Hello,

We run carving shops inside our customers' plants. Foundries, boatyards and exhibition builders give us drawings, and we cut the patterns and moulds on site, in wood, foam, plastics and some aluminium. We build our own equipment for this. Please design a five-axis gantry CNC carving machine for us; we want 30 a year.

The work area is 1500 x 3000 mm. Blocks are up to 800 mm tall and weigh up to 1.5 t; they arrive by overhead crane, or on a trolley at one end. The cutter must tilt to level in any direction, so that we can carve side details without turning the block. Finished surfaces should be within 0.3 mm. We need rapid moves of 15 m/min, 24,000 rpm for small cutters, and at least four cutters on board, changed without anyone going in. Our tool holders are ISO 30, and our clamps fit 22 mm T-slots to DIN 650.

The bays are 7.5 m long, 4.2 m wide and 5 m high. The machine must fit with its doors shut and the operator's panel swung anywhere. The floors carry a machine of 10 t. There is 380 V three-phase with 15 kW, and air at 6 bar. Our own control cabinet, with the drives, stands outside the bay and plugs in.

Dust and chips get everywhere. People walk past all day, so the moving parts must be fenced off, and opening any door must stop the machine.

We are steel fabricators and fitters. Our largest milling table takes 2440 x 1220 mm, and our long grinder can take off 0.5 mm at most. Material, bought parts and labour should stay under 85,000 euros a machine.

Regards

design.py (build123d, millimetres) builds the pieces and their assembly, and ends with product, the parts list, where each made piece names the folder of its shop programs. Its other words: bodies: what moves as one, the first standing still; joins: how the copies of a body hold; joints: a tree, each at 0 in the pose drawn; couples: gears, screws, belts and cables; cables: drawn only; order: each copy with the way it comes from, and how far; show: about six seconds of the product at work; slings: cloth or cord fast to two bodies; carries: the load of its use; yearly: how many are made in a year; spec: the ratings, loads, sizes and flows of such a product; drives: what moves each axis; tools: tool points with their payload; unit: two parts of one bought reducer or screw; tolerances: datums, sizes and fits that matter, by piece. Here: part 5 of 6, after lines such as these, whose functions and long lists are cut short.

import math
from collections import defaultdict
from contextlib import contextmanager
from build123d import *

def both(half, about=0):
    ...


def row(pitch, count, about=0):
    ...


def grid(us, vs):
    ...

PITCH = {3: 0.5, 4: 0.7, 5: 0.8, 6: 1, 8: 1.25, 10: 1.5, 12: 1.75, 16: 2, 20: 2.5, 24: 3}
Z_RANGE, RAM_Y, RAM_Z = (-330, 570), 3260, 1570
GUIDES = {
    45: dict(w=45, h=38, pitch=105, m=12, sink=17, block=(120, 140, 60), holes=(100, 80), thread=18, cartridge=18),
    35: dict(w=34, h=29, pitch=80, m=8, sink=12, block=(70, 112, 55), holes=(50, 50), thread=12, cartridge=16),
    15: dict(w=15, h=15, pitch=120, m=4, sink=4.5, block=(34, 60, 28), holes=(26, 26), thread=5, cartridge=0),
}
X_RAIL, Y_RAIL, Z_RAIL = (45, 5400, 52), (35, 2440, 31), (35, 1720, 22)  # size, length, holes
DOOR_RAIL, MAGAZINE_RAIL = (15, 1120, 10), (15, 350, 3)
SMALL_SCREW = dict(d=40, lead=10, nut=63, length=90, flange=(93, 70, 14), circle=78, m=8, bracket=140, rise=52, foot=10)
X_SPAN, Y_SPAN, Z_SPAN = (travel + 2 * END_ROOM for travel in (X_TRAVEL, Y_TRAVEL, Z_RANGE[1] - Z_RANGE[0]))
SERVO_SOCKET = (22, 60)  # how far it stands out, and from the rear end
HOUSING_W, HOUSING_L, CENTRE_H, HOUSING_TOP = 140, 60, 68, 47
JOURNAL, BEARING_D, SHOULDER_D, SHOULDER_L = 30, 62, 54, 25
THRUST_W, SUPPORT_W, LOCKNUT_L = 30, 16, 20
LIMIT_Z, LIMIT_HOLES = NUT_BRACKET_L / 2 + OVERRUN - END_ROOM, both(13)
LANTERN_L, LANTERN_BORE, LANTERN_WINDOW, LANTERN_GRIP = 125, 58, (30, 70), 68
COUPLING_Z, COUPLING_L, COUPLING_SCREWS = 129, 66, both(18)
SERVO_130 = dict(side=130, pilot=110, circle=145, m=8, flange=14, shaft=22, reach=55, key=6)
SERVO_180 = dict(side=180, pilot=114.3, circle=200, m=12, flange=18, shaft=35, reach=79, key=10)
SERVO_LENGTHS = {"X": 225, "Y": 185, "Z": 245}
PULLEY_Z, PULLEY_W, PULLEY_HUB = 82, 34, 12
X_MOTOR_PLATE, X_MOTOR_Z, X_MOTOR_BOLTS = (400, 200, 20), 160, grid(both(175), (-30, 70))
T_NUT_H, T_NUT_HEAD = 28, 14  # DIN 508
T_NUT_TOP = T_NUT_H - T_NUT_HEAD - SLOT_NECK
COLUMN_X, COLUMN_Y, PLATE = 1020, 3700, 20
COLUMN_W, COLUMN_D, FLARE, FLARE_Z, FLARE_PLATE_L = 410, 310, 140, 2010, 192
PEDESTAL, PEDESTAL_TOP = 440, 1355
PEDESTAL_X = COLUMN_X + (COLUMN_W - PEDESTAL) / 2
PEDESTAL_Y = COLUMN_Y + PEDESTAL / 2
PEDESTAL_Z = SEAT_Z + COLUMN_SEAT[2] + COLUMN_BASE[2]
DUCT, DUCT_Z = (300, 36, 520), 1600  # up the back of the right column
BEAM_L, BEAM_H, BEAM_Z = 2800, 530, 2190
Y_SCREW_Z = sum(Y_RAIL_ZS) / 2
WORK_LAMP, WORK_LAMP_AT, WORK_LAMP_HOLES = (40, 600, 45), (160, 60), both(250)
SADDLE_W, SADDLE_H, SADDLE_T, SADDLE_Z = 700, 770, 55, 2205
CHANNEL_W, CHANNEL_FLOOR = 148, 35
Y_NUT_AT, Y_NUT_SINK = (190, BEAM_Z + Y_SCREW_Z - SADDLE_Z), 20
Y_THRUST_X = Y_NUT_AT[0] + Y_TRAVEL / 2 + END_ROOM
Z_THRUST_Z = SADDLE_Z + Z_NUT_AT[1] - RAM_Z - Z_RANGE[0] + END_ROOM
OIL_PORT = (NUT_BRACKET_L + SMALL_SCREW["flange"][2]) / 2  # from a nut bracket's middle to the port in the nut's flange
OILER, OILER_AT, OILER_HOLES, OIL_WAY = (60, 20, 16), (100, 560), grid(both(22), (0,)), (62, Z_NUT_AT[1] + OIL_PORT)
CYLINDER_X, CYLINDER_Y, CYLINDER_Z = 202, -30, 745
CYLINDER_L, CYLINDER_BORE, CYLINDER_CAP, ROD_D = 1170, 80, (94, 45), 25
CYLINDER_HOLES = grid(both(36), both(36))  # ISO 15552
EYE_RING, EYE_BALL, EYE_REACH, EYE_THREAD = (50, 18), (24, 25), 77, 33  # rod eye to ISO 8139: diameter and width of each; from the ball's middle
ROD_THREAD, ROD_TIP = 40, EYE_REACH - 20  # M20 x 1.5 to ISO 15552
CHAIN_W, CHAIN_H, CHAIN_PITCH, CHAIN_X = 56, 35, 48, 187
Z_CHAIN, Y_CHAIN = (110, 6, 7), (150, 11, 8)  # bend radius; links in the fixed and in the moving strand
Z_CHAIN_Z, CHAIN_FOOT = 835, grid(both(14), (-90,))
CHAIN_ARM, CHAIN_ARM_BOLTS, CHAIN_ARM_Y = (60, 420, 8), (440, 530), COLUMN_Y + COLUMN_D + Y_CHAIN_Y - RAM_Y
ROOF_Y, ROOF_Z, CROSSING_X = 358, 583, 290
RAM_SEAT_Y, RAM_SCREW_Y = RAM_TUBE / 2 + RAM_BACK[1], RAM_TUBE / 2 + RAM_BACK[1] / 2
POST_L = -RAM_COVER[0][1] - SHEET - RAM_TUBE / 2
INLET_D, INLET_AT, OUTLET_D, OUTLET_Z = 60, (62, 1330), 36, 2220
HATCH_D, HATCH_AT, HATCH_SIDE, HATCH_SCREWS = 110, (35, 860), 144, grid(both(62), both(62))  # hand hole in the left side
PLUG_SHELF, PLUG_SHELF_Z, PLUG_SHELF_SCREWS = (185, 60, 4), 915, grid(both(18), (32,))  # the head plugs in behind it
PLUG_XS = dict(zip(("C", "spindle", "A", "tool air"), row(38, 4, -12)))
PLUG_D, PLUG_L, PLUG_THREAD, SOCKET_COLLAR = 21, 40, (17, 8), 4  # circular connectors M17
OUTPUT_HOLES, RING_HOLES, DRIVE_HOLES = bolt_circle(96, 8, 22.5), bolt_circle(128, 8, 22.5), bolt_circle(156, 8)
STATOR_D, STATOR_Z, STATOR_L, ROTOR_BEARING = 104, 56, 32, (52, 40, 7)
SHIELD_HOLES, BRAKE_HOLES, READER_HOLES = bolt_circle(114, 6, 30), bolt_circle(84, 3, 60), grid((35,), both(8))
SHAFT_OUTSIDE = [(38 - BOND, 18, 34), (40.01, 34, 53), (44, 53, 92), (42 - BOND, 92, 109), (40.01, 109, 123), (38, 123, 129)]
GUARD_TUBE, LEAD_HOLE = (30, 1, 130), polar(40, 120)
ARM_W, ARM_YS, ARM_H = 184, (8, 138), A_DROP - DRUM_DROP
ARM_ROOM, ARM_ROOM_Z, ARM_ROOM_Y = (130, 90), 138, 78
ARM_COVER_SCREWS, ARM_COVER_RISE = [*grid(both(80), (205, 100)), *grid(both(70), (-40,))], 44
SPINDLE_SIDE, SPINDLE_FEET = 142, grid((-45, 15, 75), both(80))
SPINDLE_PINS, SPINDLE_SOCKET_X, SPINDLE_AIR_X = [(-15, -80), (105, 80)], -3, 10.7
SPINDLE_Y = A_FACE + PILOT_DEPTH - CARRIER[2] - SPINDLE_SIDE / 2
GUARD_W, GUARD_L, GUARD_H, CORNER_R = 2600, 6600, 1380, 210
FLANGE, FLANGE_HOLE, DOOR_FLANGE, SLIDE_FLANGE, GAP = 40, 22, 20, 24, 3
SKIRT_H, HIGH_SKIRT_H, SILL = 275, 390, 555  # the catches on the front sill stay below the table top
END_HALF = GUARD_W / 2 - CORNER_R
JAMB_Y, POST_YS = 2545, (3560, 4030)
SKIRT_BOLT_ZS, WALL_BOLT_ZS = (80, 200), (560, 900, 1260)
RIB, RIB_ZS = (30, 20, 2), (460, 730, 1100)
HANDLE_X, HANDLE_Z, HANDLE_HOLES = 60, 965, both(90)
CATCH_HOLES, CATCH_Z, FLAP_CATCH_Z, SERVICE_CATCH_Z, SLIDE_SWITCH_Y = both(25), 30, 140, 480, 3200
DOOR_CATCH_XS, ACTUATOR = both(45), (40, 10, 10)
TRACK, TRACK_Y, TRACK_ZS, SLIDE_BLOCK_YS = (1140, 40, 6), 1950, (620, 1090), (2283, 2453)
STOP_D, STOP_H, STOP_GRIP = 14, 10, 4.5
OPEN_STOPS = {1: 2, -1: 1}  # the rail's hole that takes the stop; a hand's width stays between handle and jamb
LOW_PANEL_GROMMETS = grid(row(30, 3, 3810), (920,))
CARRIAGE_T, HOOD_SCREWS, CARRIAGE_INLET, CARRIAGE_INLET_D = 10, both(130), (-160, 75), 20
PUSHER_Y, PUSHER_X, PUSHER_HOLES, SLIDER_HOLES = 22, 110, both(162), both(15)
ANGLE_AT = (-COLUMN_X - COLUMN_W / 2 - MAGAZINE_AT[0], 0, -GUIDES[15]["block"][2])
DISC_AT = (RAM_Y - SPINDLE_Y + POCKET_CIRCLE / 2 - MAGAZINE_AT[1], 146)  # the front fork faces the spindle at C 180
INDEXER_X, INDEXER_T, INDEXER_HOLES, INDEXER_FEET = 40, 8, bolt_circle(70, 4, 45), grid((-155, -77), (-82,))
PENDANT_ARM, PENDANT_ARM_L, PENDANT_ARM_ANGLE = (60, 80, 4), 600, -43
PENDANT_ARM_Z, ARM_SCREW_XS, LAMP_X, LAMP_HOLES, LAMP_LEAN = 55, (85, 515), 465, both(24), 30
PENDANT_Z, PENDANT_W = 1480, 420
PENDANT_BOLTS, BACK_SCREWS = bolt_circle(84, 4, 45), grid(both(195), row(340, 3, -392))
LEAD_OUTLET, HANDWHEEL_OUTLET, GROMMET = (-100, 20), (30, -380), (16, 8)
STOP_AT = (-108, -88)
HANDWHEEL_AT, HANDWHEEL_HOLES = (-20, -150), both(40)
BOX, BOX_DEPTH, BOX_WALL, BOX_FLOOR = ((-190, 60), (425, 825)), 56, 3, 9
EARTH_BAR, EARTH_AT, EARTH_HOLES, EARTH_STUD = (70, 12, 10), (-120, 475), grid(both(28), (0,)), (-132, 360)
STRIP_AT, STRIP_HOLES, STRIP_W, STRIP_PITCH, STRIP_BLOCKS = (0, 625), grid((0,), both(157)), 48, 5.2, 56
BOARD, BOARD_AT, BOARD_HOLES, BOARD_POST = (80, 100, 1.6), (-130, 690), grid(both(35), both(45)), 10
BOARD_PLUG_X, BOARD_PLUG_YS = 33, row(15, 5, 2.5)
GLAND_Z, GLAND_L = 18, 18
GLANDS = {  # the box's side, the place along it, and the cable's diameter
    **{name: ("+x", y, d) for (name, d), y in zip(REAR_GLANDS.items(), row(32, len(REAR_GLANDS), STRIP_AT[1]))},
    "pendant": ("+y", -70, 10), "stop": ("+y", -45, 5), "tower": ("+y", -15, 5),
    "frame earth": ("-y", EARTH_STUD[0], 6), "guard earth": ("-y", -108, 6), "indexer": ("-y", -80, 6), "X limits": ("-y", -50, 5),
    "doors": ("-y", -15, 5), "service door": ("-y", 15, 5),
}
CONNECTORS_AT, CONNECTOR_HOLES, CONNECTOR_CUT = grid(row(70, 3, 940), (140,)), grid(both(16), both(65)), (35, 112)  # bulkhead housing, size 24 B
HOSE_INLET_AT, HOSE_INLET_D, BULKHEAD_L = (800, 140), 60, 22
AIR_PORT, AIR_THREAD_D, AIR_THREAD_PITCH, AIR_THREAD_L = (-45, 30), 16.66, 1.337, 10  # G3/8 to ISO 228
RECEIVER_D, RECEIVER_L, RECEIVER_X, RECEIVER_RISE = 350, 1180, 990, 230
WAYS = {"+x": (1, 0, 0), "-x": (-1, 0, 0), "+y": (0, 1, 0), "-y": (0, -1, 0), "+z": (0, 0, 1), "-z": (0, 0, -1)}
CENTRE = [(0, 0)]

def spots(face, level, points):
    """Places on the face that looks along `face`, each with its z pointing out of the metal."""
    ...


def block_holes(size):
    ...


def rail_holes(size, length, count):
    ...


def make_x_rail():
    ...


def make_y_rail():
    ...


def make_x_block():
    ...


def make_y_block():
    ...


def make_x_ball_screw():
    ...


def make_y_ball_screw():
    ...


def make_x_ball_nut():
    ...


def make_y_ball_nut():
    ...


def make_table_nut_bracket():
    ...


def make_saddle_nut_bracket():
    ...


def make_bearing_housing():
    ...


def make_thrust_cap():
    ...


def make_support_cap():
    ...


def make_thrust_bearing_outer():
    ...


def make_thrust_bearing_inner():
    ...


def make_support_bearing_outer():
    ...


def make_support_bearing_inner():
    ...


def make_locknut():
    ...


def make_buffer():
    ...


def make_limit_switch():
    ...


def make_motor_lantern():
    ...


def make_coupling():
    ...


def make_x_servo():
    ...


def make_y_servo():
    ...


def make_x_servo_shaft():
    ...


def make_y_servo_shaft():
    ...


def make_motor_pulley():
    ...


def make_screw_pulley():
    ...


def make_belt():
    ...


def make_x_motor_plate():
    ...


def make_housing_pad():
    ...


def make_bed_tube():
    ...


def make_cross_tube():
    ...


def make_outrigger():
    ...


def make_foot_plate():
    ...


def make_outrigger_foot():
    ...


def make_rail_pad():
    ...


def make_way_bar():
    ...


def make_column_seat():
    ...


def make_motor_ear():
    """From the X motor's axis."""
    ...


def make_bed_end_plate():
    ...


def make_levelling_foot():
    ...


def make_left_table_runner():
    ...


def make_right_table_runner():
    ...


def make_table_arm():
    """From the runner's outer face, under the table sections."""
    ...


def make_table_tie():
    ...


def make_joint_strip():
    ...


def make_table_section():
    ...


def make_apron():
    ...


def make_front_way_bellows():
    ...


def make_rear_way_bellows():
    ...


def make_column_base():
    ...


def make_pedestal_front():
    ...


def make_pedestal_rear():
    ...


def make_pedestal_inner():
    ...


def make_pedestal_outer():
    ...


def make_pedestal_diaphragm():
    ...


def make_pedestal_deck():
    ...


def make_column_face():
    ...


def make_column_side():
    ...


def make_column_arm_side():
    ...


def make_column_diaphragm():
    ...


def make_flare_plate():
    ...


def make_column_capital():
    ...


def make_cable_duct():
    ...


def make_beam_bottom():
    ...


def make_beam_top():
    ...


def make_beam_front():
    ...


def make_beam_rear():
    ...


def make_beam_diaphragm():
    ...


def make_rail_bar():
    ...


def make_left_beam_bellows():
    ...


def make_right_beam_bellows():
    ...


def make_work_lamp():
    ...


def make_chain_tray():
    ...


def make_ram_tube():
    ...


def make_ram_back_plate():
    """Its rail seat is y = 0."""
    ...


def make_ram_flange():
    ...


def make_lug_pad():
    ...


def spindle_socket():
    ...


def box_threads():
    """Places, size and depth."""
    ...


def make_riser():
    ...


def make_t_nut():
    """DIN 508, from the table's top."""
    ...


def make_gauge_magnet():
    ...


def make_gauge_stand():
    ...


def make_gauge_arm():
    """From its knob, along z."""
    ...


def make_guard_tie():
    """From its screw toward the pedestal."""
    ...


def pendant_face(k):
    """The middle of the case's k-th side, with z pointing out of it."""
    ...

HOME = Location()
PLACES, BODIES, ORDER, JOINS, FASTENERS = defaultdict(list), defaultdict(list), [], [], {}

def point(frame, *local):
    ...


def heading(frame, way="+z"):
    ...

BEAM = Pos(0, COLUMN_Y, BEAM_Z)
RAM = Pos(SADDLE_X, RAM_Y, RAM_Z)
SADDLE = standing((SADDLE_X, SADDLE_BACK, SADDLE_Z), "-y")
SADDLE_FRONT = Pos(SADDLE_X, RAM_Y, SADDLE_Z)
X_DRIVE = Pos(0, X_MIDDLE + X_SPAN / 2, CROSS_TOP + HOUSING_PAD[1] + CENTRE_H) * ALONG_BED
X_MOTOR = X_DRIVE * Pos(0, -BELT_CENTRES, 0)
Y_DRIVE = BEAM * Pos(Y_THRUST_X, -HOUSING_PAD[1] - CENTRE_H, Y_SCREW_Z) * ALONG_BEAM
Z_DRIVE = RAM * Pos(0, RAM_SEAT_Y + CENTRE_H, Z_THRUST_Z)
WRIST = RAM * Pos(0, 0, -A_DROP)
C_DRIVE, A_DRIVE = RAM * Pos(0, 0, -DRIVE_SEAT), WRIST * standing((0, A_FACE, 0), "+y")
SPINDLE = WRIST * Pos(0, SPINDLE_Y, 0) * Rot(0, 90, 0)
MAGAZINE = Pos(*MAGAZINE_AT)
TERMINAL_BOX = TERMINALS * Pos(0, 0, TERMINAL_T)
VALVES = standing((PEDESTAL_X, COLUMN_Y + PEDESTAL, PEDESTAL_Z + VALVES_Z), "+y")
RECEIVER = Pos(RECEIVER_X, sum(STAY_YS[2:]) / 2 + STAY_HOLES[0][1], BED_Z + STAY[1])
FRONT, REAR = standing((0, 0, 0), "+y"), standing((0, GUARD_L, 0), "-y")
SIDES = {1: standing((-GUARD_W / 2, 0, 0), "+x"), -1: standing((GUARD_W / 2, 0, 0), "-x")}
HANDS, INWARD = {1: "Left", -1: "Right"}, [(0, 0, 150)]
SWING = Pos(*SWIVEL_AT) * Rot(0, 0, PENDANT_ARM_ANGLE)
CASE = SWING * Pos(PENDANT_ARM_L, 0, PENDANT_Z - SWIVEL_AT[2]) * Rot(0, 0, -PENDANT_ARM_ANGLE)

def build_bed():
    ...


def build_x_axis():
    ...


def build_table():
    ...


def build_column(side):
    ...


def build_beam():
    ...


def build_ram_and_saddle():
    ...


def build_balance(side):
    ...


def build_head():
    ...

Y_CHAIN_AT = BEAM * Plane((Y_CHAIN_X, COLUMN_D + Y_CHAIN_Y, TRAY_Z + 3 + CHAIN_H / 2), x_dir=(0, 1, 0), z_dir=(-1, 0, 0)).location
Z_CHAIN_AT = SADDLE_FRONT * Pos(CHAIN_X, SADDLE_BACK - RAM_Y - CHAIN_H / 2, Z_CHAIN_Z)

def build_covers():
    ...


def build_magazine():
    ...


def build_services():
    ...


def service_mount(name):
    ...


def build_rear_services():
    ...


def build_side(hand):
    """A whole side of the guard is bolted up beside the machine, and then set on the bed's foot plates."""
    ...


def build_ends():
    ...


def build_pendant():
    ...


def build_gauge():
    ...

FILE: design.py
def build_machine():
    build_bed()
    build_x_axis()
    build_table()
    build_gauge()
    for side in (-1, 1):
        build_column(side)
    build_beam()
    build_ram_and_saddle()
    build_head()
    for side in (-1, 1):
        build_balance(side)
    build_covers()
    build_magazine()
    build_services()
    for hand in HANDS:
        build_side(hand)
    build_ends()
    build_rear_services()
    build_pendant()


def copies(name, piece):
    return [spot * piece for spot in PLACES[name]]


# Cables and hoses

SERVO_LEAD, SIGNAL_LEAD, POWER_LEAD, AIR_HOSE, OIL_HOSE = "#d9731a plastic", "#6f7276 plastic", "black rubber", "#3f7fc4 plastic", "white plastic"
EARTH_LEAD = "#8fb523 plastic"
BEND = 3.6  # diameters
RISE_Y, BACK_Y, FLOOR_Z = COLUMN_Y + PEDESTAL + 115, COLUMN_Y + COLUMN_D + 16, 11
# The x of each lead in the floor duct, and in the duct on the column
FLOOR_LANES = {"oil": 781, "pump": 787, "pressure": 794, "air": 803, "balance": 816, "brakes": 855, "C": 864, "A": 873, "Z": 884,
               "X": 926, "spindle": 940, "Y": 954, "control": 1004, "earth": 1020}
COLUMN_LANES = {"oil": 900, "balance": 925, "C": 950, "A": 962, "Z": 976, "spindle": 994, "lamp": 1065, "Z limits": 1080, "Y limits": 1140, "Y": 1155}
# Through the chains: diameter, finish, and the place across and outward in a link
CHAINED = {"A": (8, SERVO_LEAD, -16, -7), "Z": (12, SERVO_LEAD, -15, 6), "tool air": (6, AIR_HOSE, -5, -7), "spindle": (14, POWER_LEAD, -0.5, 6),
           "Z limits": (5, SIGNAL_LEAD, 4, -7), "C": (8, SERVO_LEAD, 12, 6), "balance": (12, AIR_HOSE, 15, -7), "oil": (4, OIL_HOSE, 20, 6)}
IN_C_SHAFT = {"spindle": (-4, 0), "A": (7, 4), "tool air": (8, -4)}


def via(body, frame, *corners):
    """Corners of a cable's way; a fourth number is that bend's radius."""
    return [(body, Vector(point(frame, *c[:3])), c[3:]) for c in corners]


def cable(d, finish, *legs):
    corners = sum(legs, [])
    ways = [(b[1] - a[1]).normalized() for a, b in zip(corners, corners[1:])]
    marks = [(*corners[0][:2], ways[0])]
    for (body, corner, radius), before, after in zip(corners[1:], ways, ways[1:]):
        setback = max(radius, default=BEND * d) * math.tan(math.radians(before.get_angle(after)) / 2)
        marks += [(body, corner - before * setback, before), (body, corner + after * setback, after)]
    marks.append((*corners[-1][:2], ways[-1]))
    marks = marks[:1] + [b for a, b in zip(marks, marks[1:]) if (b[1] - a[1]).length > 1]
    return {"d": d, "finish": finish, "through": [[body, [round(v, 2) for v in spot], [round(v, 4) for v in way]] for body, spot, way in marks]}


def from_strip(name):
    """From the terminals to a gland."""
    face, along, _ = GLANDS[name]
    if face == "+x":
        return via("frame", TERMINAL_BOX, (STRIP_W / 2, along, GLAND_Z))
    way, end = WAYS[face][1], STRIP_BLOCKS * STRIP_PITCH / 2
    if abs(along) < STRIP_W / 2:
        return via("frame", TERMINAL_BOX, (along, STRIP_AT[1] + way * end, GLAND_Z))
    return via("frame", TERMINAL_BOX, *[(x, STRIP_AT[1] + way * (end + along / 2), GLAND_Z) for x in (-STRIP_W / 2, along)])


def onward(leg, *moves):
    """Carries a way on; each move gives the coordinates that change."""
    for move in moves:
        body, corner, _ = leg[-1]
        leg = leg + via(body, HOME, [move.get(axis, v) for axis, v in zip("xyz", corner)])
    return leg


def from_valve(number):
    return via("frame", VALVES, (row(22, 4)[number], 30, 62))


def along_the_floor(name, y):
    """From inside the rear skirt down into the duct, and forward to y."""
    x = FLOOR_LANES[name]
    return onward(via("frame", REAR, (x, HOSE_INLET_AT[1], 70), (x, FLOOR_Z, 210)), dict(y=y))


def from_plug(name, y=RISE_Y):
    return via("frame", REAR, (FLOOR_LANES[name], CONNECTORS_AT[0][1], 10)) + along_the_floor(name, y)


def through_the_skirt(name, start):
    """From a port of the air unit or oil pump, down the outside of the rear wall, to the grommet."""
    x = FLOOR_LANES[name]
    return onward(start, dict(x=x - 80), dict(z=340), dict(x=x, y=GUARD_L + 70, z=240), dict(z=HOSE_INLET_AT[1]))


def to_strip(name, start):
    """Up from the floor behind the pedestal, and forward into a gland."""
    end = onward(from_strip(name), dict(y=start[-1][1].Y))
    return onward(start, dict(z=end[0][1].Z)) + end[::-1]


def up_the_column(start):
    return onward(start, dict(z=PEDESTAL_TOP + 10), dict(y=BACK_Y, z=DUCT_Z - 40))


def from_below(name, start=None):
    return up_the_column(onward(start or from_plug(name), dict(z=PEDESTAL_Z), dict(x=COLUMN_LANES[name], z=850)))


def wire_up(name):
    return up_the_column(onward(from_strip(name), dict(y=RISE_Y), dict(x=COLUMN_LANES[name])))


def to_magazine(start, grommet):
    """Across the floor under the outriggers, and out through the magazine's panel."""
    y, z = LOW_PANEL_GROMMETS[grommet]
    return onward(start, dict(x=-TERMINAL_BOX.position.X - GLAND_Z, y=y), dict(z=z), dict(x=-GUARD_W / 2 - 40 - 15 * grommet))


def to_ram(name, start, *legs):
    """Through both chains and the ram's side; the balance and oil hoses stay on the saddle."""
    d, finish, u, v = CHAINED[name]
    level, crossing = Y_CHAIN_AT.position.Z - v, SADDLE_H + 28 + u

    def bow(chain, frame, body):
        radius, top = chain[0] + v, chain[1] * CHAIN_PITCH
        return via(body, frame, (u, v, top + radius, radius), (u, -2 * chain[0] - v, top + radius, radius))

    way = onward(start, dict(z=level)) + via("frame", Y_CHAIN_AT, (u, v, -420)) + bow(Y_CHAIN, Y_CHAIN_AT, "frame")
    way += via("saddle", SADDLE_FRONT, (CROSSING_X + u, CHAIN_ARM_Y + u, level + 2 * (Y_CHAIN[0] + v) - SADDLE_Z),
               (CROSSING_X + u, CHAIN_ARM_Y - 130, level + 2 * (Y_CHAIN[0] + v) - SADDLE_Z), (CROSSING_X - v, ROOF_Y + 80, crossing))
    if name not in ("balance", "oil"):
        way += via("saddle", Z_CHAIN_AT, (CROSSING_X - CHAIN_X - v, v, crossing - Z_CHAIN_Z), (u, v, crossing - Z_CHAIN_Z))
        way += bow(Z_CHAIN, Z_CHAIN_AT, "saddle") + via("ram", RAM, (CHAIN_X + u, *inlet(name)))
    return cable(d, finish, way, *legs)


def inlet(name):
    _, _, u, v = CHAINED[name]
    return Z_CHAIN_AT.position.Y - 2 * Z_CHAIN[0] - RAM_Y - v, INLET_AT[1] - u


def to_plug_shelf(name, start):
    x = PLUG_XS[name]
    return to_ram(name, start, via("ram", RAM, (x, *inlet(name)), (x, HATCH_AT[0], PLUG_SHELF_Z + 90), (x, HATCH_AT[0], PLUG_SHELF_Z + BULKHEAD_L)))


def from_plug_shelf(name, x, y):
    """The head's leads hang free for a metre, which takes the twist of C at 230 degrees a metre."""
    top = PLUG_SHELF_Z - (12 if name == "tool air" else SOCKET_COLLAR + PLUG_L)
    return via("ram", RAM, (PLUG_XS[name], HATCH_AT[0], top), (PLUG_XS[name], HATCH_AT[0], PLUG_SHELF_Z - 100), (x, y, 600))


def down_the_ram(name, duct_z, radius):
    """Through the hollow C shaft and the duct in the arm."""
    x, y = IN_C_SHAFT[name]
    return from_plug_shelf(name, x, y) + via("head", WRIST, (x, y, duct_z, radius), (x, ARM_ROOM_Y + 8, duct_z))


def to_spindle(name, port):
    """Unclamped in the arm, the 0.5 m from the C shaft to the spindle take the twist of A at 200 degrees a metre."""
    (d, finish, *_), x, behind = CHAINED[name], IN_C_SHAFT[name][0], ARM_YS[1] + ARM_COVER_RISE - 11
    return cable(d, finish, down_the_ram(name, ARM_H - 44, 43), via("head", WRIST, (x, behind, 110), (x, behind, 0, 43)),
                 via("carrier", WRIST, (x, 100, 0), (port, 50, 0), (port, SPINDLE_Y + SPINDLE_SIDE / 2 + PLUG_L * (name == "spindle"), 0)))


def socket(frame, axis, reach=0):
    """On the line of a servo's socket, from its flange."""
    return 0, frame["side"] / 2 + SERVO_SOCKET[0] + reach, SERVO_LENGTHS[axis] - SERVO_SOCKET[1]


def limit_link(body, drive, span, x):
    """The two switches of an axis lie in series."""
    y, ends = 6 - CENTRE_H, (LIMIT_Z, -span - LIMIT_Z)
    return cable(5, SIGNAL_LEAD, via(body, drive, (math.copysign(20, x), y, ends[0]), (x, y, ends[0]), (x, y, ends[1]), (math.copysign(20, x), y, ends[1])))


def axis_cables():
    flange, switch_y = Pos(0, 0, HOUSING_L + LANTERN_L), 6 - CENTRE_H
    beyond, stator = BEAM_L / 2 + 60, (*LEAD_HOLE, STATOR_Z + STATOR_L)
    x_socket, y_socket = point(X_MOTOR * Pos(0, 0, X_MOTOR_Z), *socket(SERVO_180, "X")), point(Y_DRIVE * flange, *socket(SERVO_130, "Y", 50))
    return [
        cable(12, SERVO_LEAD, onward(from_plug("X", PEDESTAL_Y + 180), dict(x=250)),
              via("frame", Pos(0, x_socket[1], 0), (250, 130, FLOOR_Z), (250, 130, x_socket[2] + 60), (0, 0, x_socket[2] + 60), (0, 0, x_socket[2]))),
        cable(12, SERVO_LEAD, onward(from_below("Y"), dict(z=BEAM_Z + 165)), via("frame", HOME, (beyond, BACK_Y, BEAM_Z + 165), (beyond, y_socket[1], BEAM_Z + 165), y_socket),
              via("frame", Y_DRIVE * flange, socket(SERVO_130, "Y"))),
        to_ram("Z", from_below("Z"), via("ram", RAM, (60, *inlet("Z")), (-7, 0, OUTLET_Z - 200), (-7, 0, OUTLET_Z), (-7, RAM_SEAT_Y + CENTRE_H + socket(SERVO_130, "Z", 50)[1], OUTLET_Z)),
               via("ram", Z_DRIVE * flange, socket(SERVO_130, "Z", 50), socket(SERVO_130, "Z"))),
        *[to_plug_shelf(name, from_below(name)) for name in ("C", "A", "spindle")],
        cable(8, SERVO_LEAD, from_plug_shelf("C", *LEAD_HOLE), via("ram", C_DRIVE, stator)),
        cable(8, SERVO_LEAD, down_the_ram("A", ARM_H - 32, 29), via("head", A_DRIVE, (LEAD_HOLE[0], 130, 158), (*LEAD_HOLE, 158), stator)),
        to_spindle("spindle", SPINDLE_SOCKET_X),
        *[cable(3, SIGNAL_LEAD, via(body, drive, (35, 0, 128), (35, 0, 140), (15, LEAD_HOLE[1], 140), (LEAD_HOLE[0] + 4, LEAD_HOLE[1], 140))) for body, drive in (("ram", C_DRIVE), ("head", A_DRIVE))],
        cable(5, SIGNAL_LEAD, onward(from_strip("X limits"), dict(z=FLOOR_Z), dict(x=110), dict(y=4455), dict(z=X_DRIVE.position.Z + switch_y)),
              via("frame", X_DRIVE, (-110, switch_y, LIMIT_Z), (-20, switch_y, LIMIT_Z))),
        cable(5, SIGNAL_LEAD, onward(wire_up("Y limits"), dict(z=BEAM_Z + 180)), via("frame", HOME, (beyond - 30, BACK_Y, BEAM_Z + 180)),
              via("frame", Y_DRIVE, (180 - Y_SCREW_Z, switch_y, beyond - 30 - Y_THRUST_X), (180 - Y_SCREW_Z, switch_y, LIMIT_Z), (-20, switch_y, LIMIT_Z))),
        to_ram("Z limits", wire_up("Z limits"), via("ram", RAM, (40, *inlet("Z limits")), (9, 20, OUTLET_Z - 200), (9, 20, OUTLET_Z), (9, RAM_SEAT_Y + 30, OUTLET_Z)),
               via("ram", Z_DRIVE, (80, switch_y, OUTLET_Z - Z_THRUST_Z - 50), (80, switch_y, LIMIT_Z), (20, switch_y, LIMIT_Z))),
        limit_link("frame", X_DRIVE, X_SPAN, 110), limit_link("frame", Y_DRIVE, Y_SPAN, 95), limit_link("ram", Z_DRIVE, Z_SPAN, -45),
    ]

def hoses():
    port_x, port_z = CYLINDER_X + CYLINDER_CAP[0] / 2, CYLINDER_Z + CYLINDER_CAP[1] / 2
    air, pump, (oiler_x, oiler_y) = service_mount("Air unit"), service_mount("Oil pump"), OILER_AT
    flange, y_port, z_screw = SMALL_SCREW["flange"][0] / 2, Y_NUT_AT[0] + OIL_PORT, CHANNEL_FLOOR + SMALL_SCREW["rise"]
    slider, tank_end = MAGAZINE * Pos(PUSHER_X - 15, PUSHER_Y, -22), RECEIVER_L / 2
    from_tank = onward(via("frame", RECEIVER, (0, -tank_end, RECEIVER_RISE), (0, -tank_end - 80, RECEIVER_RISE), (0, -tank_end - 300, 2)),
                       dict(x=FLOOR_LANES["balance"], y=RISE_Y + 150), dict(y=RISE_Y))
    from_pump = through_the_skirt("oil", via("frame", pump, (85, -55, 90))) + along_the_floor("oil", RISE_Y)
    return [
        cable(10, AIR_HOSE, through_the_skirt("air", via("frame", air, (80, -35, 20))), onward(along_the_floor("air", RISE_Y), dict(z=VALVES.position.Z - 25)),
              via("frame", VALVES, (PEDESTAL_X - FLOOR_LANES["air"], -25, 18), (45, -25, 18))),
        cable(12, AIR_HOSE, onward(through_the_skirt("balance", via("frame", air, (80, -55, 40))), dict(y=GUARD_L - 70)),
              via("frame", RECEIVER, (0, tank_end + 80, RECEIVER_RISE), (0, tank_end, RECEIVER_RISE))),
        to_plug_shelf("tool air", up_the_column(onward(from_valve(1), dict(y=RISE_Y)))),
        to_spindle("tool air", SPINDLE_AIR_X),
        to_ram("balance", from_below("balance", from_tank),
               via("saddle", SADDLE_FRONT, (CROSSING_X + 7, 150, SADDLE_H + 24), (CROSSING_X + 7, CYLINDER_Y, port_z), (port_x, CYLINDER_Y, port_z))),
        cable(8, AIR_HOSE, via("saddle", SADDLE_FRONT, (port_x + 8, CYLINDER_Y, port_z), (port_x + 8, 30, port_z), (325, 150, SADDLE_H + 12), (325, 332, SADDLE_H + 8),
                               (200, 332, SADDLE_H - 50), (-300, 332, SADDLE_H + 12), (-300, 150, SADDLE_H + 12), (-300, CYLINDER_Y, port_z), (-port_x, CYLINDER_Y, port_z))),
        *[cable(4, AIR_HOSE, to_magazine(onward(from_valve(2 + k), dict(y=RISE_Y - 17), dict(z=FLOOR_Z + 12), dict(y=LOW_PANEL_GROMMETS[k][0])), k),
                via("frame", slider, (-90, side * 45, -190), (-90, side * 45, 0), (0, side * 45, 0), (0, side * 20, 0))) for k, side in enumerate((1, -1))],
        # The pump oils the Y and Z nuts; the X nut and the guide blocks of X, Y and Z carry oil cartridges of their own
        to_ram("oil", from_below("oil", from_pump),
               via("saddle", SADDLE, (CROSSING_X - 6, SADDLE_H + 48, -20), (oiler_x, SADDLE_H + 48, -20), (oiler_x, oiler_y + 60, -8),
                   (oiler_x, oiler_y + OILER[1] / 2, -8))),
        cable(4, OIL_HOSE, via("saddle", SADDLE, (oiler_x, oiler_y - OILER[1] / 2, -8), (oiler_x, 375, -8), (y_port, 355, -SMALL_SCREW["rise"]),
                               (y_port, Y_NUT_AT[1] + flange, -SMALL_SCREW["rise"]))),
        cable(4, OIL_HOSE, via("saddle", SADDLE, (oiler_x - OILER[0] / 2, oiler_y, -8), (40, oiler_y, -8), (*OIL_WAY, -20), (*OIL_WAY, z_screw), (flange, OIL_WAY[1], z_screw))),
        cable(6, OIL_HOSE, via("carrier", SPINDLE, (SPINDLE_SIDE / 2, 20, 10), (SPINDLE_SIDE / 2 + 50, 20, 22), (SPINDLE_SIDE / 2 + 88, 20, 60))),  # the drawbar's exhaust
    ]


def pendant_cables():
    def along_the_arm(name, y, z, *legs):
        d, start = GLANDS[name][2], onward(from_strip(name), dict(z=1335))
        return cable(d, SIGNAL_LEAD, start, via("frame", SWING, (-z, y, -85)), via("pendant arm", SWING, (-z, y, PENDANT_ARM_Z + z)), *legs)

    def into_the_case(y):
        return via("pendant arm", SWING, (PENDANT_ARM_L, y, PENDANT_ARM_Z))

    side, (wheel_y, wheel_z) = PENDANT_W / 2, HANDWHEEL_AT
    return [
        along_the_arm("pendant", -7, 0, into_the_case(-7), via("pendant", CASE, (-6, -10, -38))),
        along_the_arm("stop", 9, 0, into_the_case(9), via("pendant", SWING, (PENDANT_ARM_L, 9, -600)), via("pendant", CASE * pendant_face(2), (*STOP_AT, -100), (*STOP_AT, -46))),
        along_the_arm("tower", 2, 10, via("pendant arm", SWING, (LAMP_X, 0, PENDANT_ARM_Z + 10), (LAMP_X, 0, PENDANT_ARM_Z + PENDANT_ARM[1] / 2))),
        cable(6, SIGNAL_LEAD, via("pendant", CASE, (60, 0, -350), (60, 50, -350)), via("pendant", CASE * pendant_face(2), (60, 40, -110), (60, 40, -35))),
        cable(8, POWER_LEAD, via("pendant", CASE, (side + 17, wheel_y, wheel_z - 78), (side + 8, wheel_y, -790), (88, wheel_y, -1330, 150), (105, wheel_y, -1430, 40),
                                 (215, 0, -1400, 40), (135, 10, -1130, 300), (side + 8, HANDWHEEL_OUTLET[0], -790), (side + 42, *HANDWHEEL_OUTLET),
                                 (100, *HANDWHEEL_OUTLET), (100, 0, HANDWHEEL_OUTLET[1]))),
        cable(6, OIL_HOSE, via("pendant", CASE, (LEAD_OUTLET[0], -20, -387), (LEAD_OUTLET[0], -20, -430), (*LEAD_OUTLET, -520), (*LEAD_OUTLET, -920, 200),
                               (LEAD_OUTLET[0] + 30, LEAD_OUTLET[1], -995))),  # network lead
    ]


def service_cables():
    plate, lamp = TERMINAL_BOX * Pos(0, 0, BOX_FLOOR), BEAM * Pos(*WORK_LAMP_AT, 0)
    wall, sill, ledge = GUARD_W / 2 - CATCH_Z, SILL + 7, GUARD_W / 2 - FLANGE - 8
    (bar_x, bar_y), run, reed_x, behind = EARTH_AT, RIB_ZS[0], CARRIAGE_INLET[0] + 5, RISE_Y + 35

    def from_earth_bar(name):
        return via("frame", TERMINAL_BOX, (GLANDS[name][1], bar_y - EARTH_BAR[1] / 2, GLAND_Z))

    return [
        *[cable(GLANDS[name][2], finish, to_strip(name, from_plug(name, behind))) for name, finish in (("control", SIGNAL_LEAD), ("brakes", POWER_LEAD), ("earth", EARTH_LEAD))],
        *[cable(5, POWER_LEAD, to_strip(name, through_the_skirt(name, via("frame", service_mount(source), port)) + along_the_floor(name, behind)))
          for name, source, port in (("pump", "Oil pump", (85, -40, 70)), ("pressure", "Air unit", (80, -28, 52)))],
        cable(6, EARTH_LEAD, via("frame", plate, (bar_x, bar_y + 6, 6), (bar_x, bar_y + 30, 6), (-STRIP_W / 2, bar_y + 30, 18))),
        cable(6, EARTH_LEAD, from_earth_bar("frame earth"), via("frame", TERMINAL_BOX, (EARTH_STUD[0], EARTH_STUD[1] + 35, GLAND_Z), (EARTH_STUD[0], EARTH_STUD[1] + 6.5, -4))),
        cable(6, EARTH_LEAD, onward(from_earth_bar("guard earth"), dict(z=SKIRT_BOLT_ZS[1])),
              via("frame", SIDES[-1] * Pos(-POST_YS[0], SKIRT_BOLT_ZS[1], FLANGE_HOLE), (-140, 0, 0), (-14, 0, 0))),
        *[cable(5, SIGNAL_LEAD, via("frame", plate, (BOARD_AT[0] + BOARD_PLUG_X, BOARD_AT[1] + y, 14), (-STRIP_W / 2, BOARD_AT[1] + y, 14))) for y in BOARD_PLUG_YS],
        cable(5, POWER_LEAD, onward(wire_up("lamp"), dict(z=BEAM_Z + 40)),
              via("frame", lamp, (415, BACK_Y - lamp.position.Y, 40), (415, BACK_Y - lamp.position.Y, -8), (415, 0, -8), (360, 0, -WORK_LAMP[2]), (WORK_LAMP[1] / 2, 0, -WORK_LAMP[2]))),
        cable(5, POWER_LEAD, onward(from_strip("valves"), dict(y=VALVES.position.Y + 18)), via("frame", VALVES, (-45, -25, 18))),
        cable(6, POWER_LEAD, to_magazine(onward(from_strip("indexer"), dict(z=FLOOR_Z)), 2), via("frame", HOME, (-1480, 3560, 1145)),
              via("magazine", MAGAZINE, (*CARRIAGE_INLET, -40), (*CARRIAGE_INLET, DISC_AT[1]), (CARRIAGE_INLET[0], *DISC_AT), (INDEXER_X - 145, *DISC_AT))),
        cable(3, SIGNAL_LEAD, via("magazine", MAGAZINE, (reed_x, PUSHER_Y + 14, -14), (reed_x, CARRIAGE_INLET[1], -14), (reed_x, CARRIAGE_INLET[1], 125),
                                  (reed_x, DISC_AT[0], 125), (INDEXER_X - 145, DISC_AT[0], 125))),
        cable(5, SIGNAL_LEAD, onward(from_strip("service door"), dict(z=SERVICE_CATCH_Z + 60), dict(x=wall, y=POST_YS[0] + 7), dict(z=SERVICE_CATCH_Z + 35))),
        cable(5, SIGNAL_LEAD, onward(from_strip("doors"), dict(z=sill), dict(x=wall, y=POST_YS[0]), dict(y=SLIDE_SWITCH_Y + 35))),
        *[cable(5, SIGNAL_LEAD, via("frame", HOME, (side * wall, SLIDE_SWITCH_Y, SILL), (side * wall, SLIDE_SWITCH_Y, run), (side * ledge, SLIDE_SWITCH_Y - 260, run),
                                    (side * ledge, CORNER_R, run), (side * END_HALF, FLANGE + 8, run), (side * 305, FLANGE + 8, run), (side * 175, FLANGE + 8, sill - GAP),
                                    (side * 115, CATCH_Z, sill - GAP), (side * (DOOR_CATCH_XS[1] + 35), CATCH_Z, sill - GAP))) for side in (-1, 1)],
        cable(5, SIGNAL_LEAD, via("frame", HOME, *[(x, CATCH_Z, sill - GAP) for x in both(DOOR_CATCH_XS[1] - 35)])),
        cable(5, SIGNAL_LEAD, via("frame", FRONT * Pos(DOOR_CATCH_XS[1], 0), (0, sill - GAP, FLANGE), (0, sill - GAP, 62), (0, 230, 62)),
              via("frame", FRONT, (END_HALF - 7, 230, CATCH_Z), (END_HALF - 7, FLAP_CATCH_Z + 35, CATCH_Z))),
    ]


def made(material, finish, *names):
    return {name: {"folder": name.lower().replace(" ", "_"), "material": material, "finish": finish} for name in names}


def threads(places, d, depth, male=False, pitch=None):
    return [{"male": male, "d": d, "pitch": pitch or PITCH[d], "from": point(p, 0, 0, 0), "to": point(p, 0, 0, -depth)} for p in places]


def nose_thread(place):
    return threads([place * Pos(0, 0, PLUG_THREAD[1])], *PLUG_THREAD, True, 1)


def bought(what, *parts):
    """The parts of a unit: (name, material, finish, grams, threads)."""
    return {name: {"bought": what, "material": material, "finish": finish, "grams": grams, **({"threads": more[0]} if more else {})}
            for name, material, finish, grams, *more in parts}


def guide_set(name, what, rail, rail_grams, block_grams):
    g = GUIDES[rail[0]]
    return bought(what, (f"{name} rail", "steel", "steel", rail_grams),
                  (f"{name} block", "steel", "steel", block_grams, threads(spots("+y", g["block"][2], block_holes(rail[0])), g["m"], g["thread"])))


def screw_set(axis, what, screw_grams, nut_grams):
    end = threads(spots("+z", SHOULDER_L + THRUST_W + LOCKNUT_L + 2, CENTRE), JOURNAL, LOCKNUT_L + 2, True, 1.5)
    return bought(what, (f"{axis} ball screw", "steel", "steel", screw_grams, end), (f"{axis} ball nut", "steel", "steel", nut_grams))


def servo_set(axis, what, grams, shaft_grams):
    return bought(what, (f"{axis} servo", "aluminium", "black paint", grams), (f"{axis} servo shaft", "steel", "steel", shaft_grams))


def joint(name, kind, on, moves, frame, way="+z", limits=None, **more):
    return {"name": name, "type": kind, "on": on, "moves": moves, "at": point(frame, 0, 0, 0), "axis": heading(frame, way),
            **({"range": list(limits)} if limits else {}), **more}


STEEL, TUBE, THIN_SHEET, ALUMINIUM = "mild steel S235", "structural steel S355", "steel DC01", "aluminium 6061-T6"
DARK, LIGHT, RED, BLACK = "#4c5362 paint", "#dadcda paint", "#b01820 paint", "#17181a paint"
SLIDE_TRAVEL = {hand: SLIDE_BLOCK_YS[0] - GUIDES[15]["block"][1] / 2 - STOP_D / 2 - TRACK_Y - rail_holes(*DOOR_RAIL)[k][1] for hand, k in OPEN_STOPS.items()}
BULKHEAD_THREAD = threads([Pos(0, 0, BULKHEAD_L)], 16, BULKHEAD_L, True, 1.5)
SPIGOT_SCREWS = {side: [t for face, z in zip(("-z", "+z"), both(PENDANT_ARM[1] / 2 - PENDANT_ARM[2], PENDANT_ARM_Z))
                        for t in threads(spots(face, z, [(side * ARM_SCREW_XS[0], 0)]), 8, 14)] for side in (-1, 1)}

PIECES = {
    **made(TUBE, DARK, "Bed tube", "Cross tube", "Outrigger"),
    **made(TUBE, LIGHT, "Ram tube"),
    **made(STEEL, DARK, "Foot plate", "Outrigger foot", "Rail pad", "Column seat", "Motor ear", "Bed end plate", "Housing pad", "Left table runner", "Right table runner",
           "Table tie", "Apron", "Column base", "Pedestal front", "Pedestal rear", "Pedestal inner", "Pedestal outer", "Pedestal diaphragm",
           "Pedestal deck", "Column face", "Column side", "Column arm side", "Column diaphragm", "Flare plate", "Column capital", "Beam bottom",
           "Beam top", "Beam front", "Beam rear", "Beam diaphragm", "Rail bar", "Chain tray", "Corner ring", "Corner bar", "Corner rib",
           "Long rib", "Middle rib", "Short rib", "Tall post", "Side post", "Door track", "Door guide", "Guard knee", "Knee foot", "Guard tie",
           "Magazine bracket", "Way bar", "Joint strip"),
    **made(STEEL, LIGHT, "Shelf back", "Cylinder shelf", "Shelf gusset", "Saddle cheek", "Saddle roof", "Chain arm", "Ram back plate", "Ram flange",
           "Lug pad", "Head adapter", "Skirt stay", "Door post", "Door rib", "Door brace", "Pendant arm", "Pendant doubler", "Pendant strip", "Skirt batten"),
    **made(STEEL, BLACK, "Beam end cover"),
    **made(STEEL, "blackened steel", "X motor plate", "Block spacer", "Rod lug", "Bearing housing", "Table nut bracket", "Saddle nut bracket", "Thrust cap", "Support cap",
           "Tool disc", "Table arm"),
    **made(STEEL, "zinc steel", "Indexer bracket", "Terminal plate", "Plug shelf"),
    **made(THIN_SHEET, DARK, "Cable duct", "Corner wall", "Front wall", "Rear wall", "Left front wall", "Right front wall", "Left rear wall", "Right rear wall"),
    **made(THIN_SHEET, LIGHT, "Corner skirt", "Front side skirt", "Rear side skirt", "End skirt", "Magazine panel", "Left door", "Right door",
           "Skirt flap", "Service door", "Left sliding door", "Right sliding door", "Rear window", "Saddle cover", "Ram cover", "Ram cap", "Ram lid",
           "Magazine hood", "Hood end", "Hood mouth", "Pendant case", "Pendant side", "Pendant handwheel side", "Pendant back", "Ram hatch", "Floor duct"),
    **made("cast iron", "steel", "Table section"),
    **made("cast iron", LIGHT, "Saddle"),
    **made(ALUMINIUM, "aluminium", "Motor lantern", "Drive housing", "Drive shield", "Spindle carrier", "Magazine carriage", "Disc hub"),
    **made(ALUMINIUM, RED, "Head drum", "Head arm"),
    **made("PA12", RED, "Arm cover"),
    **made("steel C45", "steel", "Rotor shaft"),
    **made("stainless steel 304", "stainless steel", "Guard tube"),
    **made("rubber NBR", "black rubber", "Hood curtain"),
    **made("PC", "clear", "Door pane", "Side pane", "Rear pane", "Magazine pane"),
    **made("FR4", "green plastic", "Brake board"),
    **made(TUBE, "steel", "Riser"),
    **guide_set("X", "linear guide HGW45CC/E2 with oil cartridges, rail 5400", X_RAIL, 56000, 2800),
    **guide_set("Y", "linear guide HGH35CA/E2 with oil cartridges, rail 2440", Y_RAIL, 15400, 1450),
    **guide_set("Z", "linear guide HGH35CA/E2 with oil cartridges, rail 1720", Z_RAIL, 10800, 1450),
    **guide_set("Door", "linear guide HGH15CA, rail 1120", DOOR_RAIL, 1620, 180),
    **guide_set("Magazine", "linear guide HGH15CA, rail 350", MAGAZINE_RAIL, 510, 180),
    **screw_set("X", "ball screw 50 x 25 with preloaded nut and oil cartridge", 50500, 3200),
    **screw_set("Y", "ball screw 40 x 10, 2092 long, with preloaded nut", 19500, 1700),
    **screw_set("Z", "ball screw 40 x 10, 1292 long, with preloaded nut", 11900, 1700),
    **servo_set("X", "AC servo motor 400 V 2.9 kW 18.6 N m 12 A with absolute encoder", 14000, 1400),
    **servo_set("Y", "AC servo motor 400 V 1.8 kW 11.5 N m 8.4 A with absolute encoder", 8200, 470),
    **servo_set("Z", "AC servo motor 400 V 1.8 kW 11.5 N m 8.4 A with absolute encoder and 24 V brake", 10500, 470),
    **bought("paired 60 degree angular contact bearings 30TAC62", ("Thrust bearing outer", "steel", "steel", 260), ("Thrust bearing inner", "steel", "steel", 190)),
    **bought("ball bearing 6206-2RS", ("Support bearing outer", "steel", "steel", 115), ("Support bearing inner", "steel", "steel", 85)),
    **bought("ball bearing 6808-2RS", ("Rotor bearing outer", "steel", "steel", 18), ("Rotor bearing inner", "steel", "steel", 16)),
    **bought("precision locknut M30 x 1.5", ("Locknut", "steel", "blackened steel", 150, threads(spots("+z", LOCKNUT_L, CENTRE), JOURNAL, LOCKNUT_L, pitch=1.5))),
    **bought("polyurethane end buffer 62 x 25", ("Buffer", "TPU", "#c8a040 plastic", 65)),
    **bought("servo bellows coupling 22 / 22, keyed, 60 N m",
             ("Coupling", "aluminium", "aluminium", 380, threads(spots("+y", 27.5, grid((0,), COUPLING_SCREWS)), 6, 13.5))),
    **bought("timing pulley 24-8M-30, keyed", ("Motor pulley", "steel", "blackened steel", 560, threads(spots("+y", 28, [(0, PULLEY_W + PULLEY_HUB / 2)]), 6, 7.5))),
    **bought("timing pulley 48-8M-30, keyed", ("Screw pulley", "steel", "blackened steel", 2900, threads(spots("+y", 28, [(0, PULLEY_W + PULLEY_HUB / 2)]), 6, 14))),
    **bought("timing belt 720-8M-30", ("Belt", "rubber CR", "black rubber", 75)),
    **bought("levelling foot 120, M24", ("Levelling foot", "steel", "zinc steel", 2200, threads(spots("+z", 110, CENTRE), 24, 70, True))),
    **bought("pleated way cover, coated fabric on PVC frames with shoes, 240 to 3360, front", ("Front way bellows", "fabric", "#9b9da2 plastic", 8400)),
    **bought("pleated way cover, coated fabric on PVC frames with shoes, 240 to 3360, rear", ("Rear way bellows", "fabric", "#9b9da2 plastic", 8400)),
    **bought("pleated beam bellows, coated fabric on PVC frames, 160 to 2070, left", ("Left beam bellows", "fabric", "black rubber", 4700)),
    **bought("pleated beam bellows, coated fabric on PVC frames, 160 to 2070, right", ("Right beam bellows", "fabric", "black rubber", 4700)),
    **bought("cable chain 29 x 48, R150, with end brackets", ("Y cable chain", "PA6", "black plastic", 900), ("Y chain end", "steel", "zinc steel", 110)),
    **bought("cable chain 29 x 48, R110, with end brackets", ("Z cable chain", "PA6", "black plastic", 650), ("Z chain end", "steel", "zinc steel", 110)),
    **bought("inductive limit switch 24 V 10 mA, range 8", ("Limit switch", "PBT-GF30", "#d8a820 plastic", 25)),
    **bought("LED tube lamp 24 V 14 W", ("Work lamp", "PC", "white plastic", 600)),
    **bought("air cylinder ISO 15552, bore 80, stroke 1040", ("Cylinder barrel", "aluminium", "aluminium", 5200),
             ("Cylinder head", "aluminium", BLACK, 950, threads(spots("-z", 0, CYLINDER_HOLES), 10, 18)), ("Cylinder cap", "aluminium", BLACK, 950),
             ("Cylinder rod", "steel", "chrome", 5100, threads(spots("+z", ROD_TIP + ROD_THREAD, CENTRE), 20, ROD_THREAD, True, 1.5))),
    **bought("spherical rod eye ISO 8139, M20 x 1.5, bore 20",
             ("Rod eye", "steel", "zinc steel", 420, threads(spots("+z", EYE_REACH, CENTRE), 20, EYE_THREAD, pitch=1.5))),
    **bought("hollow strain wave reducer, size 32, ratio 100, with crossed-roller bearing", ("Reducer ring", "steel", "steel", 1300),
             ("Reducer output", "steel", "steel", 1600, threads(spots("-z", 0, OUTPUT_HOLES), 6, 15)), ("Wave generator", "steel", "steel", 450)),
    **bought("diamond locating pin 6 x 16, hardened", ("Diamond pin", "steel", "steel", 3)),
    **bought("frameless servo motor 104 x 32, 400 V 750 W 2.4 N m 2.5 A", ("Stator", "steel", "copper", 1150), ("Rotor", "steel", "steel", 280)),
    **bought("spring-applied brake 24 V 10 W 4 N m", ("Brake magnet", "steel", "blackened steel", 560, threads(spots("+z", SHAFT_OUTSIDE[3][2], BRAKE_HOLES), 4, 10)),
             ("Brake hub", "steel", "steel", 110)),
    **bought("absolute multi-turn magnetic ring encoder 5 V, 20 bit", ("Encoder ring", "steel", "steel", 45), ("Encoder reader", "PBT-GF30", "black plastic", 4)),
    **bought("lip seal 40 x 52 x 4", ("Lip seal", "rubber NBR", "black rubber", 3)),
    **bought("air-cooled spindle motor 380 V 6 kW 13 A, 24000 rpm, ISO 30, with drawbar, clamp sensors, fan and thermistor",
             ("Spindle body", "aluminium", "#77767a paint", 13500, nose_thread(spindle_socket())),
             ("Spindle front", "aluminium", "#a9a8a0 paint", 4500), ("Spindle fan cover", "aluminium", "#3a393c paint", 1200), ("Spindle shaft", "steel", "steel", 3800),
             ("Drawbar claw", "spring steel", "blackened steel", 5)),
    **bought("preset tool: collet chuck ISO 30 ER32 with pull stud and carbide end mill 10 x 100, R4", ("Tool holder", "steel", "steel", 750), ("Cutter", "steel", "steel", 65)),
    **bought("rodless air cylinder, bore 16, stroke 220, with two reed switches", ("Pusher barrel", "aluminium", "aluminium", 380),
             ("Pusher slider", "aluminium", "aluminium", 90, threads(spots("-z", ANGLE_AT[2], grid(SLIDER_HOLES, (0,))), 4, 8))),
    **bought("stepper gear motor 24 V 3 A, ratio 10, with driver and encoder", ("Indexer", "aluminium", "black paint", 1900, threads(spots("+z", 0, INDEXER_HOLES), 5, 10)),
             ("Indexer shaft", "steel", "steel", 80)),
    **bought("air service unit G3/8: lockable shut-off and dump valves, filters, check valve, two relieving regulators, gauge, 24 V pressure switch",
             ("Air unit", "aluminium", "#8d9196 paint", 1900, threads(spots("-x", -80, [AIR_PORT]), AIR_THREAD_D, AIR_THREAD_L + 3, pitch=AIR_THREAD_PITCH))),
    **bought("valve island 24 V 6 W", ("Valve island", "aluminium", "aluminium", 1000)),
    **bought("air receiver 100 l, 11 bar, with 6 bar safety valve and automatic drain", ("Air receiver", "steel", "#27488c paint", 35000)),
    **bought("central oil pump 24 V 20 W, 2 l, with level switch", ("Oil pump", "ABS", "#c9b27a plastic", 2800)),
    **bought("heavy-duty modular connector, size 24 B, coded, 500 V 40 A", ("Base connector", "aluminium", "#8d9196 paint", 380)),
    **bought("air nipple DN 7.2, G3/8", ("Air inlet", "brass", "brass", 50, threads([Pos(0, 0, AIR_THREAD_L)], AIR_THREAD_D, AIR_THREAD_L, True, AIR_THREAD_PITCH))),
    **bought("oil metering distributor, two outlets", ("Oil distributor", "aluminium", "aluminium", 50)),
    **bought("earth bar, 5 ways", ("Earth bar", "brass", "brass", 65)),
    **bought("parallel key DIN 6885 A 3 x 3 x 10", ("Shaft key", "steel", "steel", 0.7)),
    **bought("sprung tool fork ISO 30", ("Tool fork", "acetal (POM)", "black plastic", 30)),
    **bought("terminal box 400 x 250 x 56, IP65, with mounting plate and 18 cable glands",
             ("Terminal box", "aluminium", LIGHT, 3000, [t for holes in box_threads() for t in threads(*holes)])),
    **bought("lid of the terminal box, with foamed-in gasket", ("Terminal cover", "aluminium", LIGHT, 540)),
    **bought("keyed panel socket M17, 630 V, 4 x 20 A and 8 signal contacts, in three codings",
             ("Head socket", "brass", "nickel", 45, BULKHEAD_THREAD + nose_thread(*spots("-z", -SOCKET_COLLAR, CENTRE)))),
    **bought("keyed cable plug M17, 630 V, 4 x 20 A and 8 signal contacts, in three codings",
             ("Head plug", "brass", "nickel", 60, threads(spots("-z", 0, CENTRE), *PLUG_THREAD, pitch=1))),
    **bought("bulkhead push-in union 6, M16 x 1.5", ("Air union", "brass", "nickel", 40, BULKHEAD_THREAD)),
    **bought("edge protection bush 26 x 28", ("Cable bush", "PA6", "black plastic", 1.6)),
    **bought("DIN rail 35 x 7.5", ("Terminal rail", "steel", "zinc steel", 120)),
    **bought("terminal strip, 56 blocks 2.5 mm2, 24 A, with earth and bridges", ("Terminal strip", "PA6", "#9a9c9e plastic", 500)),
    **bought("hexagon spacer M3 x 10, male-female", ("Board post", "brass", "brass", 2,
                                                    threads([HOME], 3, 5, True) + threads([Pos(0, 0, BOARD_POST)], 3, 7))),
    **bought("hexagon spacer M5 x 58, male-female", ("Cover post", "steel", "zinc steel", 38, threads([HOME], 5, 7, True) + threads([Pos(0, 0, POST_L)], 5, 12))),
    **bought("surface hinge 46 x 40, 180 degrees", ("Hinge fixed leaf", "zinc", BLACK, 42), ("Hinge moving leaf", "zinc", BLACK, 36)),
    **bought("bridge handle 180, M8 inserts", ("Handle", "PA6-GF30", "black plastic", 130, threads(spots("+z", 0, grid((0,), HANDLE_HOLES)), 8, 14)),
             ("Handle cap", "PA6", "#e8502c plastic", 5)),
    **bought("recessed pull 110 x 38", ("Flap pull", "ABS", "#55585c plastic", 16)),
    **bought("barrel bolt 56", ("Door bolt case", "stainless steel 304", "stainless steel", 40), ("Door bolt", "stainless steel 304", "stainless steel", 20)),
    **bought("keeper for barrel bolt", ("Door bolt keeper", "stainless steel 304", "stainless steel", 22)),
    **bought("magnetic catch with two-channel safety switch 24 V", ("Door catch", "PA6", "#b02020 plastic", 40)),
    **bought("grommet 16 x 8", ("Grommet", "rubber EPDM", "black rubber", 2)),
    **bought("grommet 60 x 52", ("Ram inlet grommet", "rubber EPDM", "black rubber", 13)),
    **bought("grommet 36 x 30", ("Ram outlet grommet", "rubber EPDM", "black rubber", 10)),
    **bought("grommet 60 x 52 for sheet", ("Skirt grommet", "rubber EPDM", "black rubber", 8)),
    **bought("grommet 20 x 14", ("Carriage grommet", "rubber EPDM", "black rubber", 4)),
    **bought("self-adhesive coded magnet for the safety switch, range 10", ("Switch actuator", "PA6", "#b02020 plastic", 8)),
    **bought("nylon bumper 14 x 10", ("Door stop", "PA6", "black plastic", 1.3)),
    **bought("support-arm wall hinge with friction brake and stops", ("Wall swivel", "aluminium", LIGHT, 2200), ("Wall swivel head", "aluminium", LIGHT, 2200, SPIGOT_SCREWS[1])),
    **bought("support-arm swivel elbow with friction brake and stops", ("Pendant elbow", "aluminium", LIGHT, 2500, SPIGOT_SCREWS[-1]),
             ("Pendant flange", "aluminium", LIGHT, 420, threads(spots("-z", 0, PENDANT_BOLTS), 6, 13))),
    **bought("LED signal tower 24 V 5 W with buzzer and folding foot", ("Lamp foot", "ABS", "black plastic", 110), ("Lamp buzzer", "ABS", "white plastic", 35),
             ("Green lamp", "PC", "#17754f plastic", 35), ("Amber lamp", "PC", "#d98a1e plastic", 35), ("Red lamp", "PC", "#c8281e plastic", 35)),
    **bought("five-axis CNC operator unit 24 V 40 W with 10.4 inch screen", ("Control unit", "ABS", "#4f5660 plastic", 4500), ("Control screen", "glass", "#1d1f20 plastic", 80),
             ("Control keypad", "ABS", "#c3c4c8 plastic", 36), ("Control menu keys", "ABS", "#3a8fc8 plastic", 7)),
    **bought("machine panel 24 V 5 W with two-channel emergency stop", ("Machine panel", "ABS", "#9a9ba3 plastic", 1500), ("Stop button", "ABS", "#d8322c plastic", 60)),
    **bought("handwheel pendant 5 V, 100 pulses, with holder", ("Handwheel", "ABS", "black plastic", 400, threads(spots("-z", 0, grid((0,), HANDWHEEL_HOLES)), 4, 9)),
             ("Handwheel dial", "aluminium", "aluminium", 130)),
    **bought("T-slot nut DIN 508, 22, M20", ("T nut", "steel", "blackened steel", 150, threads(spots("+z", T_NUT_TOP, CENTRE), 20, T_NUT_H))),
    **bought("gauge stand with switchable magnet and reference ball", ("Gauge magnet", "magnet", "#26282a paint", 5000),
             ("Gauge stand", "aluminium", "#26282a paint", 3200), ("Gauge arm", "steel", "chrome", 450)),
}
PIECES["Drawbar claw"]["flexible"] = True
# The gauge stand is a setting aid that the table only holds; it comes off with its riser before work starts
for fixture in ("Gauge magnet", "Gauge stand", "Gauge arm"):
    PIECES[fixture]["prop"] = True

if __name__ == "__main__":
    build_machine()
    assembly = Compound(children=[
        *copies("Front way bellows", make_front_way_bellows()),  # Front way bellows
        *copies("Rear way bellows", make_rear_way_bellows()),  # Rear way bellows
        *copies("Left beam bellows", make_left_beam_bellows()),  # Left beam bellows
        *copies("Right beam bellows", make_right_beam_bellows()),  # Right beam bellows
        *copies("Bed tube", make_bed_tube()),  # Bed tube
        *copies("Cross tube", make_cross_tube()),  # Cross tube
        *copies("Housing pad", make_housing_pad()),  # Housing pad
        *copies("Motor ear", make_motor_ear()),  # Motor ear
        *copies("Foot plate", make_foot_plate()),  # Foot plate
        *copies("Bed end plate", make_bed_end_plate()),  # Bed end plate
        *copies("Rail pad", make_rail_pad()),  # Rail pad
        *copies("Way bar", make_way_bar()),  # Way bar
        *copies("Outrigger", make_outrigger()),  # Outrigger
        *copies("Outrigger foot", make_outrigger_foot()),  # Outrigger foot
        *copies("Column seat", make_column_seat()),  # Column seat
        *copies("Levelling foot", make_levelling_foot()),  # Levelling foot
        *copies("X rail", make_x_rail()),  # X rail
        *copies("X block", make_x_block()),  # X block
        *copies("Limit switch", make_limit_switch()),  # Limit switch
        *copies("X ball screw", make_x_ball_screw()),  # X ball screw
        *copies("X ball nut", make_x_ball_nut()),  # X ball nut
        *copies("Table nut bracket", make_table_nut_bracket()),  # Table nut bracket
        *copies("Bearing housing", make_bearing_housing()),  # Bearing housing
        *copies("Buffer", make_buffer()),  # Buffer
        *copies("Thrust bearing outer", make_thrust_bearing_outer()),  # Thrust bearing outer
        *copies("Thrust bearing inner", make_thrust_bearing_inner()),  # Thrust bearing inner
        *copies("Locknut", make_locknut()),  # Locknut
        *copies("Thrust cap", make_thrust_cap()),  # Thrust cap
        *copies("Support bearing outer", make_support_bearing_outer()),  # Support bearing outer
        *copies("Support bearing inner", make_support_bearing_inner()),  # Support bearing inner
        *copies("Support cap", make_support_cap()),  # Support cap
        *copies("Screw pulley", make_screw_pulley()),  # Screw pulley
        *copies("X motor plate", make_x_motor_plate()),  # X motor plate
        *copies("X servo", make_x_servo()),  # X servo
        *copies("X servo shaft", make_x_servo_shaft()),  # X servo shaft
        *copies("Motor pulley", make_motor_pulley()),  # Motor pulley
        *copies("Belt", make_belt()),  # Belt
        *copies("Left table runner", make_left_table_runner()),  # Left table runner
        *copies("Right table runner", make_right_table_runner()),  # Right table runner
        *copies("Table tie", make_table_tie()),  # Table tie
        *copies("Joint strip", make_joint_strip()),  # Joint strip
        *copies("Apron", make_apron()),  # Apron
        *copies("Table section", make_table_section()),  # Table section
        *copies("Table arm", make_table_arm()),  # Table arm
        *copies("T nut", make_t_nut()),  # T nut
        *copies("Riser", make_riser()),  # Riser
        *copies("Gauge magnet", make_gauge_magnet()),  # Gauge magnet
        *copies("Gauge stand", make_gauge_stand()),  # Gauge stand
        *copies("Gauge arm", make_gauge_arm()),  # Gauge arm
        *copies("Column base", make_column_base()),  # Column base
        *copies("Pedestal front", make_pedestal_front()),  # Pedestal front
        *copies("Pedestal outer", make_pedestal_outer()),  # Pedestal outer
        *copies("Pedestal inner", make_pedestal_inner()),  # Pedestal inner
        *copies("Pedestal diaphragm", make_pedestal_diaphragm()),  # Pedestal diaphragm
        *copies("Pedestal rear", make_pedestal_rear()),  # Pedestal rear
        *copies("Pedestal deck", make_pedestal_deck()),  # Pedestal deck
        *copies("Guard tie", make_guard_tie()),  # Guard tie
        *copies("Column face", make_column_face()),  # Column face
        *copies("Column side", make_column_side()),  # Column side
        *copies("Column diaphragm", make_column_diaphragm()),  # Column diaphragm
        *copies("Flare plate", make_flare_plate()),  # Flare plate
        *copies("Column capital", make_column_capital()),  # Column capital
        *copies("Column arm side", make_column_arm_side()),  # Column arm side
        *copies("Cable duct", make_cable_duct()),  # Cable duct
        *copies("Beam bottom", make_beam_bottom()),  # Beam bottom
        *copies("Beam front", make_beam_front()),  # Beam front
        *copies("Beam diaphragm", make_beam_diaphragm()),  # Beam diaphragm
        *copies("Beam rear", make_beam_rear()),  # Beam rear
        *copies("Beam top", make_beam_top()),  # Beam top
        *copies("Rail bar", make_rail_bar()),  # Rail bar
        *copies("Y rail", make_y_rail()),  # Y rail
        *copies("Y block", make_y_block()),  # Y block
        *copies("Work lamp", make_work_lamp()),  # Work lamp
        *copies("Chain tray", make_chain_tray()),  # Chain tray
        *copies("Y ball screw", make_y_ball_screw()),  # Y ball screw
        *copies("Y ball nut", make_y_ball_nut()),  # Y ball nut
        *copies("Saddle nut bracket", make_saddle_nut_bracket()),  # Saddle nut bracket
        *copies("Motor lantern", make_motor_lantern()),  # Motor lantern
        *copies("Coupling", make_coupling()),  # Coupling
        *copies("Y servo", make_y_servo()),  # Y servo
        *copies("Y servo shaft", make_y_servo_shaft()),  # Y servo shaft
        *copies("Ram tube", make_ram_tube()),  # Ram tube
        *copies("Ram back plate", make_ram_back_plate()),  # Ram back plate
        *copies("Ram flange", make_ram_flange()),  # Ram flange
        *copies("Lug pad", make_lug_pad()),  # Lug pad
